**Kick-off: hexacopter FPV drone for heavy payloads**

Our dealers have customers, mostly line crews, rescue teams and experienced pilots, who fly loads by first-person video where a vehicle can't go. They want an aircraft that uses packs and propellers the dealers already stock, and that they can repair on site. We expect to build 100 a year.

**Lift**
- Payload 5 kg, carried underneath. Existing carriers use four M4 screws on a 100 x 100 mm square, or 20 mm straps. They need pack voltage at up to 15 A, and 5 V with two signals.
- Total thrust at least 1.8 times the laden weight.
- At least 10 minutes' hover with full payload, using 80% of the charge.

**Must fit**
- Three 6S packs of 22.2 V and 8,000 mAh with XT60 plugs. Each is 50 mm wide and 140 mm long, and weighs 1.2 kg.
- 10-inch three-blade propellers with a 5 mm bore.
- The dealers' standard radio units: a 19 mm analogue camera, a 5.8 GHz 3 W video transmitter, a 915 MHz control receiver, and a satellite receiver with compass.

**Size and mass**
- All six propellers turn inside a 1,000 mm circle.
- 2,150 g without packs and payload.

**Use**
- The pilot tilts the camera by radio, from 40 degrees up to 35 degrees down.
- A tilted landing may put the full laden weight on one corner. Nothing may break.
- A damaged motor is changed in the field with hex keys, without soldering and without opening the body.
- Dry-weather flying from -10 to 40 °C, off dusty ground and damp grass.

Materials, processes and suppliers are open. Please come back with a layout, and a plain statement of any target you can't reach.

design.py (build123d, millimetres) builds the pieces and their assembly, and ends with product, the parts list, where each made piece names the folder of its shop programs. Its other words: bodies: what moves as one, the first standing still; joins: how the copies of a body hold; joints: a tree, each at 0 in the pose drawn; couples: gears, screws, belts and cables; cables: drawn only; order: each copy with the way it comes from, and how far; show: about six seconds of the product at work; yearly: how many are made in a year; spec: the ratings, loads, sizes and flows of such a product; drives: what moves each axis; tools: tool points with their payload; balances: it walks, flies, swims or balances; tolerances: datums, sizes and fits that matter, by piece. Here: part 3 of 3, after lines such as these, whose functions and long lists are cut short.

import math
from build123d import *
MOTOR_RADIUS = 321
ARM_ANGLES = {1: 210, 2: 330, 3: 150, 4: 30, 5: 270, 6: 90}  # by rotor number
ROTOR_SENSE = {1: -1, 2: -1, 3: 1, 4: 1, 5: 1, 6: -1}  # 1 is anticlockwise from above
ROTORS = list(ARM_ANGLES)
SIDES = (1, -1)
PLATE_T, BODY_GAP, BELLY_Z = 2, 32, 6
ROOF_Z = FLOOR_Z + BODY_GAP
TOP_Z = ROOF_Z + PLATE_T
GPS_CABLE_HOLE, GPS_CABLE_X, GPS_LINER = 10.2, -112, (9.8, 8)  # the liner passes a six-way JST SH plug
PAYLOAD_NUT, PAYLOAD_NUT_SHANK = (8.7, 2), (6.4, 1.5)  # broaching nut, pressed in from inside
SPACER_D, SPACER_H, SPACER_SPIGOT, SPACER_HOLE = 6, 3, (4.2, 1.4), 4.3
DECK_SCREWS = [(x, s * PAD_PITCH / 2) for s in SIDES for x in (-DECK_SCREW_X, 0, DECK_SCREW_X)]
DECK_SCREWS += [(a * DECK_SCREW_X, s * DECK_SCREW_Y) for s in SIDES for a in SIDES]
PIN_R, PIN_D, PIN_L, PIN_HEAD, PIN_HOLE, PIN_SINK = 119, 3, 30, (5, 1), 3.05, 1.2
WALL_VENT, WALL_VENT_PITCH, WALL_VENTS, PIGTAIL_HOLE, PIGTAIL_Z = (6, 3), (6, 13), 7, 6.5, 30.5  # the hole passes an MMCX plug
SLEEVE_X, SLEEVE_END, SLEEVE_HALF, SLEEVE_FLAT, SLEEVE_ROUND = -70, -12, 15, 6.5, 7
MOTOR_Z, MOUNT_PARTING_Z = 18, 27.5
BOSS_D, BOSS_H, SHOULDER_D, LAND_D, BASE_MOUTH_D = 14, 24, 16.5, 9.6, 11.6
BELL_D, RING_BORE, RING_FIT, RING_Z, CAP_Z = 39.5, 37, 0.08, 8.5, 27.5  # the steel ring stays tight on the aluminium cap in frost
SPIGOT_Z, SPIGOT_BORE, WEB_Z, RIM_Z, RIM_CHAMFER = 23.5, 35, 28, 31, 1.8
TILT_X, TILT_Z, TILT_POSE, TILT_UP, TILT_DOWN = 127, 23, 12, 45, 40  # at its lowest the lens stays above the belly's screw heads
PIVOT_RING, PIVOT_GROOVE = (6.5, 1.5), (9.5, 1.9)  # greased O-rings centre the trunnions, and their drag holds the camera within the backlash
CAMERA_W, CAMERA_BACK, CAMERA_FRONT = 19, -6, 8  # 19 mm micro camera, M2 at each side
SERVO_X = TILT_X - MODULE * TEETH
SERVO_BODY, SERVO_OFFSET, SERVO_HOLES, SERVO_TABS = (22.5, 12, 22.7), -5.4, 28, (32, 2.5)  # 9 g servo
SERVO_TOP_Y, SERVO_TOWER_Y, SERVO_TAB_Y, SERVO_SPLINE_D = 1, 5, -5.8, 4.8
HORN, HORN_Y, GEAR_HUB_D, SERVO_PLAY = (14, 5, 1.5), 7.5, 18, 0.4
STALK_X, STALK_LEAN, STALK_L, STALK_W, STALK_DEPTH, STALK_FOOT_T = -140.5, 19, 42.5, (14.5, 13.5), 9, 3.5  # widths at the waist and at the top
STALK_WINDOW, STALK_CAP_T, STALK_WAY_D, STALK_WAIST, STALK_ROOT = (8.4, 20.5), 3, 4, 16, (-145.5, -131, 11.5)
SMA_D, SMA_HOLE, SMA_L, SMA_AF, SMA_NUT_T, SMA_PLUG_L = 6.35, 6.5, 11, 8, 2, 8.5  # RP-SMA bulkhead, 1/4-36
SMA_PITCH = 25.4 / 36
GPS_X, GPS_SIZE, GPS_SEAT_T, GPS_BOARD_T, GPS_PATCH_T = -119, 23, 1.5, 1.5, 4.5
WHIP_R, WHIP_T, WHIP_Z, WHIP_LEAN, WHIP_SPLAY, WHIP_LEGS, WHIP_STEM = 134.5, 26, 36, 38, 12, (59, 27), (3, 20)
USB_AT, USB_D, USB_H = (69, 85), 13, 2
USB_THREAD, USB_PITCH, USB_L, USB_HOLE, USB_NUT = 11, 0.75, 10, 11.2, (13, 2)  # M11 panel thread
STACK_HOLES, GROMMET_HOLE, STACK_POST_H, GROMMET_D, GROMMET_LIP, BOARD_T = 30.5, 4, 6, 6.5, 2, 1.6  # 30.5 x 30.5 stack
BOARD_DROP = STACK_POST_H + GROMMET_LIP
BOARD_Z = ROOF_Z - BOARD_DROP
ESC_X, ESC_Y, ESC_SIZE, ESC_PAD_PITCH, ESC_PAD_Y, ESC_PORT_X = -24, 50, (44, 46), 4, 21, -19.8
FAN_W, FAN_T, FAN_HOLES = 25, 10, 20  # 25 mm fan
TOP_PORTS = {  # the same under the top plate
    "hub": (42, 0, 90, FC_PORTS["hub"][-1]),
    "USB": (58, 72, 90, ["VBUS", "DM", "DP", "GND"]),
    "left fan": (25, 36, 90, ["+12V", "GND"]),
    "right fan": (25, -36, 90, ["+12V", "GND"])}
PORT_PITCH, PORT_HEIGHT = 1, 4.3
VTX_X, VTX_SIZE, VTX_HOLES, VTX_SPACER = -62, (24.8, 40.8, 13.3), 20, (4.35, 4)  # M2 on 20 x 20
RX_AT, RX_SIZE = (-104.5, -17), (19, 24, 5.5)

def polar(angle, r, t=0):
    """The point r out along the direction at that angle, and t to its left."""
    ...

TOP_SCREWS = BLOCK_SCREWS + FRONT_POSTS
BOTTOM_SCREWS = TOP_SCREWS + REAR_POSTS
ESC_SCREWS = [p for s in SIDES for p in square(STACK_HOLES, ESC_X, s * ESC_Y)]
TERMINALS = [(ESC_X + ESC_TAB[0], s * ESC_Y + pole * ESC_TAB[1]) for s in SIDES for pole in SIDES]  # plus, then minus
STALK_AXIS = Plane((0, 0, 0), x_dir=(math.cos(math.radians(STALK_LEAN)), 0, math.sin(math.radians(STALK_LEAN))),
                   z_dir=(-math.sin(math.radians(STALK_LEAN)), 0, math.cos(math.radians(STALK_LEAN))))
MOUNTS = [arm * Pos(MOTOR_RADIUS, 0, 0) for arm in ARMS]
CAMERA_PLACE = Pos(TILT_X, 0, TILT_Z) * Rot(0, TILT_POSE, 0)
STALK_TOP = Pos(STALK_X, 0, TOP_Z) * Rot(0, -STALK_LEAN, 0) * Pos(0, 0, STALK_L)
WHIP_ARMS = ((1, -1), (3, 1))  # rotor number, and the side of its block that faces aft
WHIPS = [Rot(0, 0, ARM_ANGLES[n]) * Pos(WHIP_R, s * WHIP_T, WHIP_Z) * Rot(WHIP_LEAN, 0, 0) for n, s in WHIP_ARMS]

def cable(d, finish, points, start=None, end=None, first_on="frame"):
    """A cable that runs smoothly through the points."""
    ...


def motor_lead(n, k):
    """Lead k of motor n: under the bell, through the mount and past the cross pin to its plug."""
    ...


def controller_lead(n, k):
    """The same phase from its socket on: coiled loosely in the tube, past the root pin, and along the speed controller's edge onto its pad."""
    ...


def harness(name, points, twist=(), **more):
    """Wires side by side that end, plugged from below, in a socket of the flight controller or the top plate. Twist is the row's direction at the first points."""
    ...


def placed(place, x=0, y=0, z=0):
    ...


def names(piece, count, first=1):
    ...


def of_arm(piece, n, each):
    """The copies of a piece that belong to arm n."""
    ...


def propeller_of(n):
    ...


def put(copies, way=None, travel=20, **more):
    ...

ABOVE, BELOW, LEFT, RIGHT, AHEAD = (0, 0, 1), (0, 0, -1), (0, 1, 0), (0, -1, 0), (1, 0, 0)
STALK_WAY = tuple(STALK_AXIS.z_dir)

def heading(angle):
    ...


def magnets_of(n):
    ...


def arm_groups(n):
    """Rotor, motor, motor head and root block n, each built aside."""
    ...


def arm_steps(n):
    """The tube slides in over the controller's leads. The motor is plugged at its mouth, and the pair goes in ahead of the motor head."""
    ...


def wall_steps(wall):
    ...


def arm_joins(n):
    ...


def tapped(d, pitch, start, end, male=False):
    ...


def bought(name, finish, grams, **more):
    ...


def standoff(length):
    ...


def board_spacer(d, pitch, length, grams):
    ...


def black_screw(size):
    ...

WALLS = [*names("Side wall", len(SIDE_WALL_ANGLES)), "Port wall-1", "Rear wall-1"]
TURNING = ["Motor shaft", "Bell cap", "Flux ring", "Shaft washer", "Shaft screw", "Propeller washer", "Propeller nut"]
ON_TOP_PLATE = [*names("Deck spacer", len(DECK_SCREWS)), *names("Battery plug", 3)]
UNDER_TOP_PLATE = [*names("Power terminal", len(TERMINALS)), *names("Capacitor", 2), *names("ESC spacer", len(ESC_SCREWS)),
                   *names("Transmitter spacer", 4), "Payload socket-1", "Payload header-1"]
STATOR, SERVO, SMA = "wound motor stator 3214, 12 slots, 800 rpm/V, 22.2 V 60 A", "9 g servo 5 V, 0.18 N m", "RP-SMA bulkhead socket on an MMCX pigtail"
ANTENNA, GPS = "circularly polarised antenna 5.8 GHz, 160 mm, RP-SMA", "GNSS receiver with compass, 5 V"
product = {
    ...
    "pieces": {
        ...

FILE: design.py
        "Camera": bought("analogue FPV micro camera, 19 mm, 5 to 24 V", "black plastic", 7,
                         threads=[tapped(2, 0.4, (0, s * CAMERA_W / 2, 0), (0, s * (CAMERA_W / 2 - 4), 0)) for s in SIDES]),
        "Servo case": bought(SERVO, "#15171c plastic", 8.5),
        "Servo horn": bought(SERVO, "white plastic", 0.5, threads=[tapped(2, 0.4, (0, HORN_Y + HORN[2], 0), (0, HORN_Y + HORN[2] - 6.5, 0))]),
        "GPS board": bought(GPS, "#1d2326 plastic", 2),
        "GPS patch": bought(GPS, "#ecd3c2 plastic", 8, material="ceramic"),
        "SMA socket": bought(SMA, "gold", 3, material="brass C360", threads=[tapped(SMA_D, SMA_PITCH, (0, 0, SMA_L), (0, 0, 0), True)]),
        "SMA nut": bought("RP-SMA panel nut 1/4-36", "gold", 0.4, material="brass C360", threads=[tapped(SMA_D, SMA_PITCH, (0, 0, 0), (0, 0, SMA_NUT_T))]),
        "Antenna plug": bought(ANTENNA, "gold", 3, material="brass C360", threads=[tapped(SMA_D, SMA_PITCH, (0, 0, 0), (0, 0, SMA_PLUG_L - 1.5))]),
        "Video antenna": bought(ANTENNA, "black plastic", 8),
        "Control antenna": bought("T dipole antenna 915 MHz", "black plastic", 2),
        "Battery plug": bought("XT60 male board connector, 60 A, 120 A for 10 s", "#f2b81f plastic", 3.5),
        "Power terminal": bought("solder-in power terminal M5, 16 pins, 200 A", "tin", 6, material="brass C360",
                                 threads=[tapped(5, 0.8, (0, 0, -BOARD_DROP), (0, 0, -1))]),
        "Phase plug": bought("MT60 male three-pole cable connector, 60 A", "#f2b81f plastic", 3.5),
        "Phase socket": bought("MT60 female three-pole cable connector, 60 A", "#f2b81f plastic", 3.5),
        "Payload socket": bought("XT30PW male board connector, 15 A", "black plastic", 1),
        "Payload header": bought("four-way angled socket header, 2.54 mm", "black plastic", 0.4),
        "USB socket": bought("round USB-C panel socket M11, with a four-wire lead", "#3a3d42 plastic", 3,
                             threads=[tapped(USB_THREAD, USB_PITCH, (0, 0, 0), (0, 0, -USB_L), True)]),
        "USB nut": bought("panel nut M11 x 0.75", "nickel", 0.9, material="brass C360", threads=[tapped(USB_THREAD, USB_PITCH, (0, 0, 0), (0, 0, USB_NUT[1]))]),
        "USB cap": bought("USB-C dust cap", "black rubber", 0.5, material="silicone"),
        "Post": standoff(BODY_GAP),
        "Cross pin": standoff(2 * SLEEVE_HALF),
        "Deck spacer": bought("solder-in threaded spacer M3 x 3", "tin", 0.6, material="brass C360",
                              threads=[tapped(3, 0.5, (0, 0, SPACER_H), (0, 0, -SPACER_SPIGOT[1]))]),
        "ESC spacer": board_spacer(3, 0.5, BOARD_DROP, 1.4),
        "Transmitter spacer": board_spacer(2, 0.4, VTX_SPACER[1], 0.4),
        "Payload nut": bought("broaching nut M4 for laminate, knurled shank", "stainless steel", 0.9, material="stainless steel 303",
                              threads=[tapped(4, 0.7, (0, 0, PAYLOAD_NUT[1]), (0, 0, -PAYLOAD_NUT_SHANK[1]))]),
        "Compression sleeve": bought("aluminium spacer 3.2 x 5 x 5", "aluminium", 0.16, material="aluminium 6061-T6"),
        "Pivot ring": {"bought": f"ORING {PIVOT_RING[0]}x{PIVOT_RING[1]}", "material": "silicone"},
        "Stack post": bought("nylon standoff M3 x 6", "black plastic", 0.15, material="PA6", threads=[tapped(3, 0.5, (0, 0, 0), (0, 0, STACK_POST_H))]),
        "Grommet": bought("damping grommet M3 for a 4 mm hole", "#b8322a plastic", 0.1, material="silicone"),

        "Top screw": black_screw("ISO7380 M3x8"),
        "Bottom screw": black_screw("ISO7380 M3x8"),
        "Cheek screw": bought("thread-forming button head screw M3x8", "blackened steel", 0.6, threads=[tapped(3, -0.5, (0, 0, 0), (0, 0, -8), True)]),
        "Wall screw": black_screw("ISO7380 M3x8"),
        "Deck screw": black_screw("ISO7380 M3x6"),
        "Stalk screw": black_screw("ISO7380 M3x12"),
        "Stack screw": black_screw("ISO7380 M3x20"),
        "Root pinch screw": black_screw("ISO7380 M3x25"),
        "Mount pinch screw": black_screw("ISO7380 M3x16"),
        "Cross pin screw": black_screw("ISO7380 M3x6"),
        "Motor screw": black_screw("ISO7380 M3x10"),
        "ESC screw": black_screw("ISO7380 M3x6"),
        "Terminal screw": {"bought": "ISO7380 M5x8"},
        "Fan screw": black_screw("ISO4762 M2x14"),
        "Shaft screw": black_screw("ISO7380 M3x6"),
        "Camera screw": black_screw("ISO4762 M2x6"),
        "Transmitter screw": black_screw("ISO4762 M2x16"),
        "Horn screw": black_screw("ISO4762 M2x8"),
        "Servo screw": {"bought": "TAPPING 2.2x9.5"},
        "Block insert": {"bought": "INSERT M3x4"},
        "Lug insert": {"bought": "INSERT M3x4"},
        "Tube pin": bought(f"headed pin ISO 2341 {PIN_D} x {PIN_L}", "stainless steel", 1.8),
        "Cross pin washer": {"bought": "ISO7089 M3"},
        "Lug washer": {"bought": "ISO7089 M3"},
        "Root washer": {"bought": "ISO7089 M3"},
        "Motor washer": {"bought": "ISO7089 M3"},
        "Terminal washer": {"bought": "ISO7089 M5"},
        "Shaft washer": {"bought": "ISO7089 M3"},
        "Propeller washer": black_screw("ISO7089 M5"),
        "Stack nut": {"bought": "ISO10511 M3"},
        "Propeller nut": black_screw("ISO7040 M5")},
    "bodies": {
        "frame": ["Bottom plate-1"],
        **{f"rotor {n}": [*[f"{piece}-{n}" for piece in TURNING], propeller_of(n),
                          *magnets_of(n), *of_arm("Bearing inner ring", n, 2)] for n in ROTORS},
        "camera": ["Camera cradle-1", "Camera-1", *names("Camera screw", 2)],
        "servo output": ["Servo horn-1", "Servo gear-1", "Horn screw-1"]},
    "joins": [
        *[join for n in ROTORS for join in arm_joins(n)],
        *[[part, "Top plate-1", "solder"] for part in ON_TOP_PLATE + UNDER_TOP_PLATE],
        *[[nut, "Bottom plate-1", "press"] for nut in names("Payload nut", 4)],
        *[[grommet, "Flight controller-1", "snap"] for grommet in names("Grommet", 4)],
        *[[whip, "Rear wall-1", "glue"] for whip in names("Control antenna", 2)],  # silicone
        # The pads are self-adhesive, and the two receivers sit on foam tape
        *[[pad, "Battery deck-1", "glue"] for pad in names("Battery pad", 3)],
        ["GPS board-1", "Antenna stalk-1", "glue"], ["Receiver-1", "Top plate-1", "glue"],
        # The cap is held by its own spring, and pulls out by hand
        ["USB cap-1", "USB socket-1", "press"]],
    "joints": [
        *[{"name": f"rotor {n}", "type": "hinge", "on": "frame", "moves": f"rotor {n}",
           "at": [*polar(ARM_ANGLES[n], MOTOR_RADIUS), MOTOR_Z + BOSS_H / 2], "axis": [0, 0, 1]} for n in ROTORS],
        {"name": "camera tilt", "type": "hinge", "on": "frame", "moves": "camera", "at": [TILT_X, 0, TILT_Z], "axis": [0, 1, 0],
         "range": [-TILT_UP - TILT_POSE, TILT_DOWN - TILT_POSE]},
        {"name": "servo output", "type": "hinge", "on": "frame", "moves": "servo output", "at": [SERVO_X, SERVO_TOWER_Y, TILT_Z], "axis": [0, 1, 0]}],
    "couples": [{"follows": "servo output", "drive": "camera tilt", "ratio": -1, "between": ["Servo gear-1", "Camera cradle-1"]}],
    # Rotors: 0.012 N m/A at 40 A and 60 A, and 800 rpm/V at 22.2 V; 36 N of thrust each against 105 N laden in all
    "drives": [
        *[{"joint": f"rotor {n}", "by": [f"Stator core-{n}", f"Flux ring-{n}"], "rated": 0.48, "peak": 0.72, "speed": 106560} for n in ROTORS],
        {"joint": "camera tilt", "by": ["Servo case-1", "Servo horn-1"], "rated": 0.06, "peak": 0.16, "speed": 600}],
    "tools": [{"on": "Bottom plate-1", "at": [0, 0, BELLY_Z], "payload_kg": 5}],
    "balances": True,
    # Pack rail: 22.2 V from three 6S packs (sold separately) in parallel on the XT60 plugs, through the top plate's planes.
    #   A laden hover takes 96 A. At their rated torque the motors run at three quarters duty and take 180 A, 60 A a plug;
    #   at their peak 360 A, 120 A a plug, which the flight controller allows for 10 s, by the speed controllers' current sensors.
    #   There is no main fuse, which would cut all six motors in flight. The payload's XT30 socket has a 15 A blade fuse that breaks 1000 A.
    #   Each speed controller (180 A at the peak) is bolted to two 200 A terminals, beside its capacitor, and limits each channel to 60 A.
    #   The left one drives motors 3, 4 and 6, the right one 1, 2 and 5, each through three 16 AWG leads and a keyed 60 A plug in the tube.
    #   They sense back-EMF and brake electrically. Each loses 11 W in a laden hover.
    #   Its fan draws 1.4 l/s through the belly, and the air leaves by the nose and the rear wall.
    # Flight 5 V, 3 A, from a fused converter on the top plate, through two ways of the hub harness (2 A): flight controller, servo, receiver and satellite module.
    # Payload 5 V, 3 A, from a fused converter of its own, which limits its current: the payload header only. The header's two signals pass 1 k resistors.
    # 12 V, 2 A, from a third one: the two fans, and through two ways of the hub harness camera and video transmitter.
    # 3.3 V, 0.5 A, on the flight controller: processor, inertial sensor, barometer, display chip.
    # Each unit has a keyed JST SH harness to a socket of its own. There is no stop button: the radio disarms, and the plugs isolate.
    "cables": [
        *[lead(n, k) for lead in (motor_lead, controller_lead) for n in ROTORS for k in range(3)],
        *[wire for name, s in (("left ESC", 1), ("right ESC", -1)) for wire in harness(
            name, [(ESC_X + ESC_PORT_X, s * ESC_Y, BOARD_Z - BOARD_T - 3), (-43.8, s * ESC_Y, 21), (-42.5, s * 45, 15.5), (-41, s * 37, 13.5), (-32, s * 29, 13),
                   (-10, s * 29, 13), (-1, s * 24, 14.5), (0, s * 19, 20)],
            [90 + s * a for a in (0, 0, 45, 90, 135, 180, 120, 90)], start=BELOW)],
        *harness("hub", [(*TOP_PORTS["hub"][:2], ROOF_Z - 0.6), (*TOP_PORTS["hub"][:2], ROOF_Z - PORT_HEIGHT), (42, 0, 26), (39, 0, 20.5), (31, 0, 20.5)]),
        *harness("camera", [placed(CAMERA_PLACE, CAMERA_BACK, 0, 3), (112, 0, 32.5), (95, 0, 35),  # with slack for the tilt
                            (82, 0, 31), (70, -4, 25), (55, -12, 21), (39, -14.5, 18.5), (30.5, -14.5, 20)], first_on="camera"),
        *harness("servo", [(SERVO_X + SERVO_OFFSET - SERVO_BODY[0] / 2, -19.8, TILT_Z), (76, -19.5, 21), (64, -10, 14.5), (52, 6, 13), (39, 15, 15), (30, 15.5, 19.5)]),
        *harness("video", [(VTX_X + VTX_SIZE[0] / 2, 13.5, 29), (-43, 13.5, 26.5), (-38, 13.5, 21), (-30.5, 13.5, 20.5)], start=AHEAD),
        *harness("receiver", [(RX_AT[0] + RX_SIZE[0] / 2, RX_AT[1], 36), (-87, -17, 31), (-80, -16, 21), (-70, -15.5, 17.5), (-42, -15, 17), (-30.5, -14, 20)], start=AHEAD),
        *harness("GPS", [(GPS_CABLE_X, 0, TOP_Z + GPS_SEAT_T), (GPS_CABLE_X, 0, ROOF_Z - 1), (-107, 1.5, 35), (-97, 8, 32.5), (-85, 13, 21.5), (-72, 15, 17.5),
                         (-52, 13, 16), (-39, 3, 16), (-30, 0, 20)], [-90] * 9),
        *harness("USB", [(*USB_AT, TOP_Z - USB_L), (68, 84, 26), (63.5, 78.5, 23.5), (59, 73, 27.5)], start=BELOW),
        *[wire for name, s in (("left fan", 1), ("right fan", -1)) for wire in harness(
            name, [(ESC_X + FAN_W / 2, s * (ESC_Y - 6), 20), (0, s * 40, 18), (15, s * 36, 19), (23.5, s * 36, 26)], start=AHEAD)],
        cable(1.8, "#c9a27a plastic", [placed(STALK_TOP, z=-STALK_CAP_T - 7), placed(STALK_TOP, z=-STALK_L / 2), placed(STALK_TOP, z=-STALK_L - 3),
                                       (-136.5, 0, 33.5), *[(x, 0, PIGTAIL_Z) for x in (-129, -117, VTX_X - VTX_SIZE[0] / 2 - 2)]]),
        *[cable(1.1, "black rubber", [placed(whip_at, -WHIP_STEM[1]), *way, (RX_AT[0], RX_AT[1] + s * 5, ROOF_Z - RX_SIZE[2])], end=ABOVE)
          for whip_at, (n, s), way in zip(WHIPS, WHIP_ARMS, ([(-108, -32, 31.5), (-105, -26, 29)], [(-106, 29, 33), (-104.5, 12, 25), (-104.5, -6, 26.5)]))]],
    # The aircraft is built on the top plate, which lies on its back in a jig; each harness is plugged in the open, as its unit goes on
    "order": [
        *[group for n in ROTORS for group in arm_groups(n)],
        {"group": "flight controller", "steps": [put("Flight controller-1"), put(names("Grommet", 4), ABOVE, 6)]},
        # The phase leads are soldered to their controller on the bench
        *[{"group": f"controller {k}", "steps": [
            put(f"Speed controller-{k}"), put(f"Cooling fan-{k}", BELOW, 10), put(names("Fan screw", 4, 4 * k - 3), BELOW, 18)]} for k in (1, 2)],
        {"group": "camera", "steps": [
            put("Camera cradle-1"), put("Camera-1", (polar(-TILT_POSE, 1)[0], 0, polar(-TILT_POSE, 1)[1]), 25),
            put("Camera screw-1", LEFT, 12), put("Camera screw-2", RIGHT, 12), put("Pivot ring-1", LEFT, 8), put("Pivot ring-2", RIGHT, 8)]},
        {"group": "nose", "steps": [
            put("Right cheek-1"), put(["Servo case-1", "Servo horn-1"], ABOVE, 25), put(names("Servo screw", 2), LEFT),
            put("Servo gear-1", LEFT, 8), put("Horn screw-1", LEFT, 12), put("@camera", LEFT, 35), put("Left cheek-1", LEFT, 10)]},
        {"group": "stalk", "steps": [
            put("Antenna stalk-1"), put("SMA socket-1", path=[[round(-14 * v, 2) for v in STALK_WAY], [round(-20 * v, 2) for v in STALK_AXIS.x_dir]]),
            put("SMA nut-1", STALK_WAY, 12)]},
        {"group": "belly", "steps": [put("Bottom plate-1"), put(names("Payload nut", 4), ABOVE, 6)]},
        put("Top plate-1"),
        put([*ON_TOP_PLATE, "USB socket-1"], ABOVE, 12),
        put([*UNDER_TOP_PLATE, "USB nut-1"], BELOW, 10),
        *[put(f"@block {n}", BELOW, 40) for n in ROTORS],
        put("@nose", BELOW, 40),
        put(names("Post", 2), BELOW, 40),
        put(names("Top screw", len(TOP_SCREWS)) + names("Cheek screw", 2, 5), ABOVE, 12),
        put(names("Stack screw", 4), ABOVE, 25),
        put(names("Stack post", 4), BELOW, 35),
        put("@flight controller", BELOW, 35),
        put(names("Stack nut", 4), BELOW, 25),
        *[put(f"@controller {k}", BELOW, 35) for k in (1, 2)],
        put(names("ESC screw", len(ESC_SCREWS)) + names("Terminal washer", len(TERMINALS)), BELOW, 25),
        put(names("Terminal screw", len(TERMINALS)), BELOW, 25),
        put(["Video transmitter-1", "Receiver-1"], BELOW, 35),
        put(names("Transmitter screw", 4), BELOW, 20),
        *[step for n in ROTORS for step in arm_steps(n)],
        *[step for wall in WALLS for step in wall_steps(wall)],
        *[put(f"Control antenna-{k + 1}", heading(ARM_ANGLES[n]), 22) for k, (n, s) in enumerate(WHIP_ARMS)],
        put(names("Post", 2, 3), BELOW, 40),
        put("@stalk", ABOVE, 20),
        put(names("Stalk screw", 2), ABOVE, 14),
        put(["GPS board-1", "GPS patch-1"], ABOVE, 15),
        put("@belly", BELOW, 20),
        put(names("Bottom screw", len(BOTTOM_SCREWS)) + names("Cheek screw", 4), BELOW, 12),
        put("Battery deck-1", ABOVE, 20),
        put(names("Deck screw", len(DECK_SCREWS)), ABOVE, 10),
        put([*names("Battery pad", 3), "USB cap-1"], ABOVE, 15),
        put(["Antenna plug-1", "Video antenna-1"], STALK_WAY, 10),
        put([propeller_of(n) for n in ROTORS], ABOVE, 25),
        put(names("Propeller washer", len(ROTORS)), ABOVE, 15),
        put(names("Propeller nut", len(ROTORS)), ABOVE, 15)],
    "show": [
        {"move": {**{f"rotor {n}": ROTOR_SENSE[n] * turns * 360 for n in ROTORS}, "camera tilt": tilt - TILT_POSE}, "seconds": seconds, "steady": True}
        for turns, tilt, seconds in ((1, -TILT_UP, 1.5), (5, TILT_DOWN, 2.5), (9, TILT_POSE, 2))],
    "tolerances": {
        "Bell cap": {"features": [{"at": [(RING_BORE + RING_FIT) / 2, 0, (SPIGOT_Z + CAP_Z) / 2], "size": "h7"}]},
        "Flux ring": {"features": [{"at": [RING_BORE / 2, 0, (SPIGOT_Z + CAP_Z) / 2], "size": "H7"}]}},
    "spec": {"grams": 2150, "volts": 22.2, "watts": 2130,  # mass without packs; power in a laden hover
             "loads": [{"on": "Antenna stalk-1", "newtons": 50, "way": [0, 1, 0], "at": list(placed(STALK_TOP, z=-1))},  # a knock
                       {"on": "Motor mount-2", "newtons": 105, "way": [0, 0, 1], "at": list(placed(MOUNTS[1]))},  # landing laden, on one foot
                       {"on": "Motor base-1", "newtons": 36, "way": [0, 0, 1]},  # full thrust; the six arms are alike
                       {"on": "Bottom plate-1", "newtons": 49, "way": [0, 0, -1], "at": [0, 0, BELLY_Z]},  # payload
                       {"on": "Battery deck-1", "newtons": 35, "way": [0, 0, -1]}]}}  # three packs
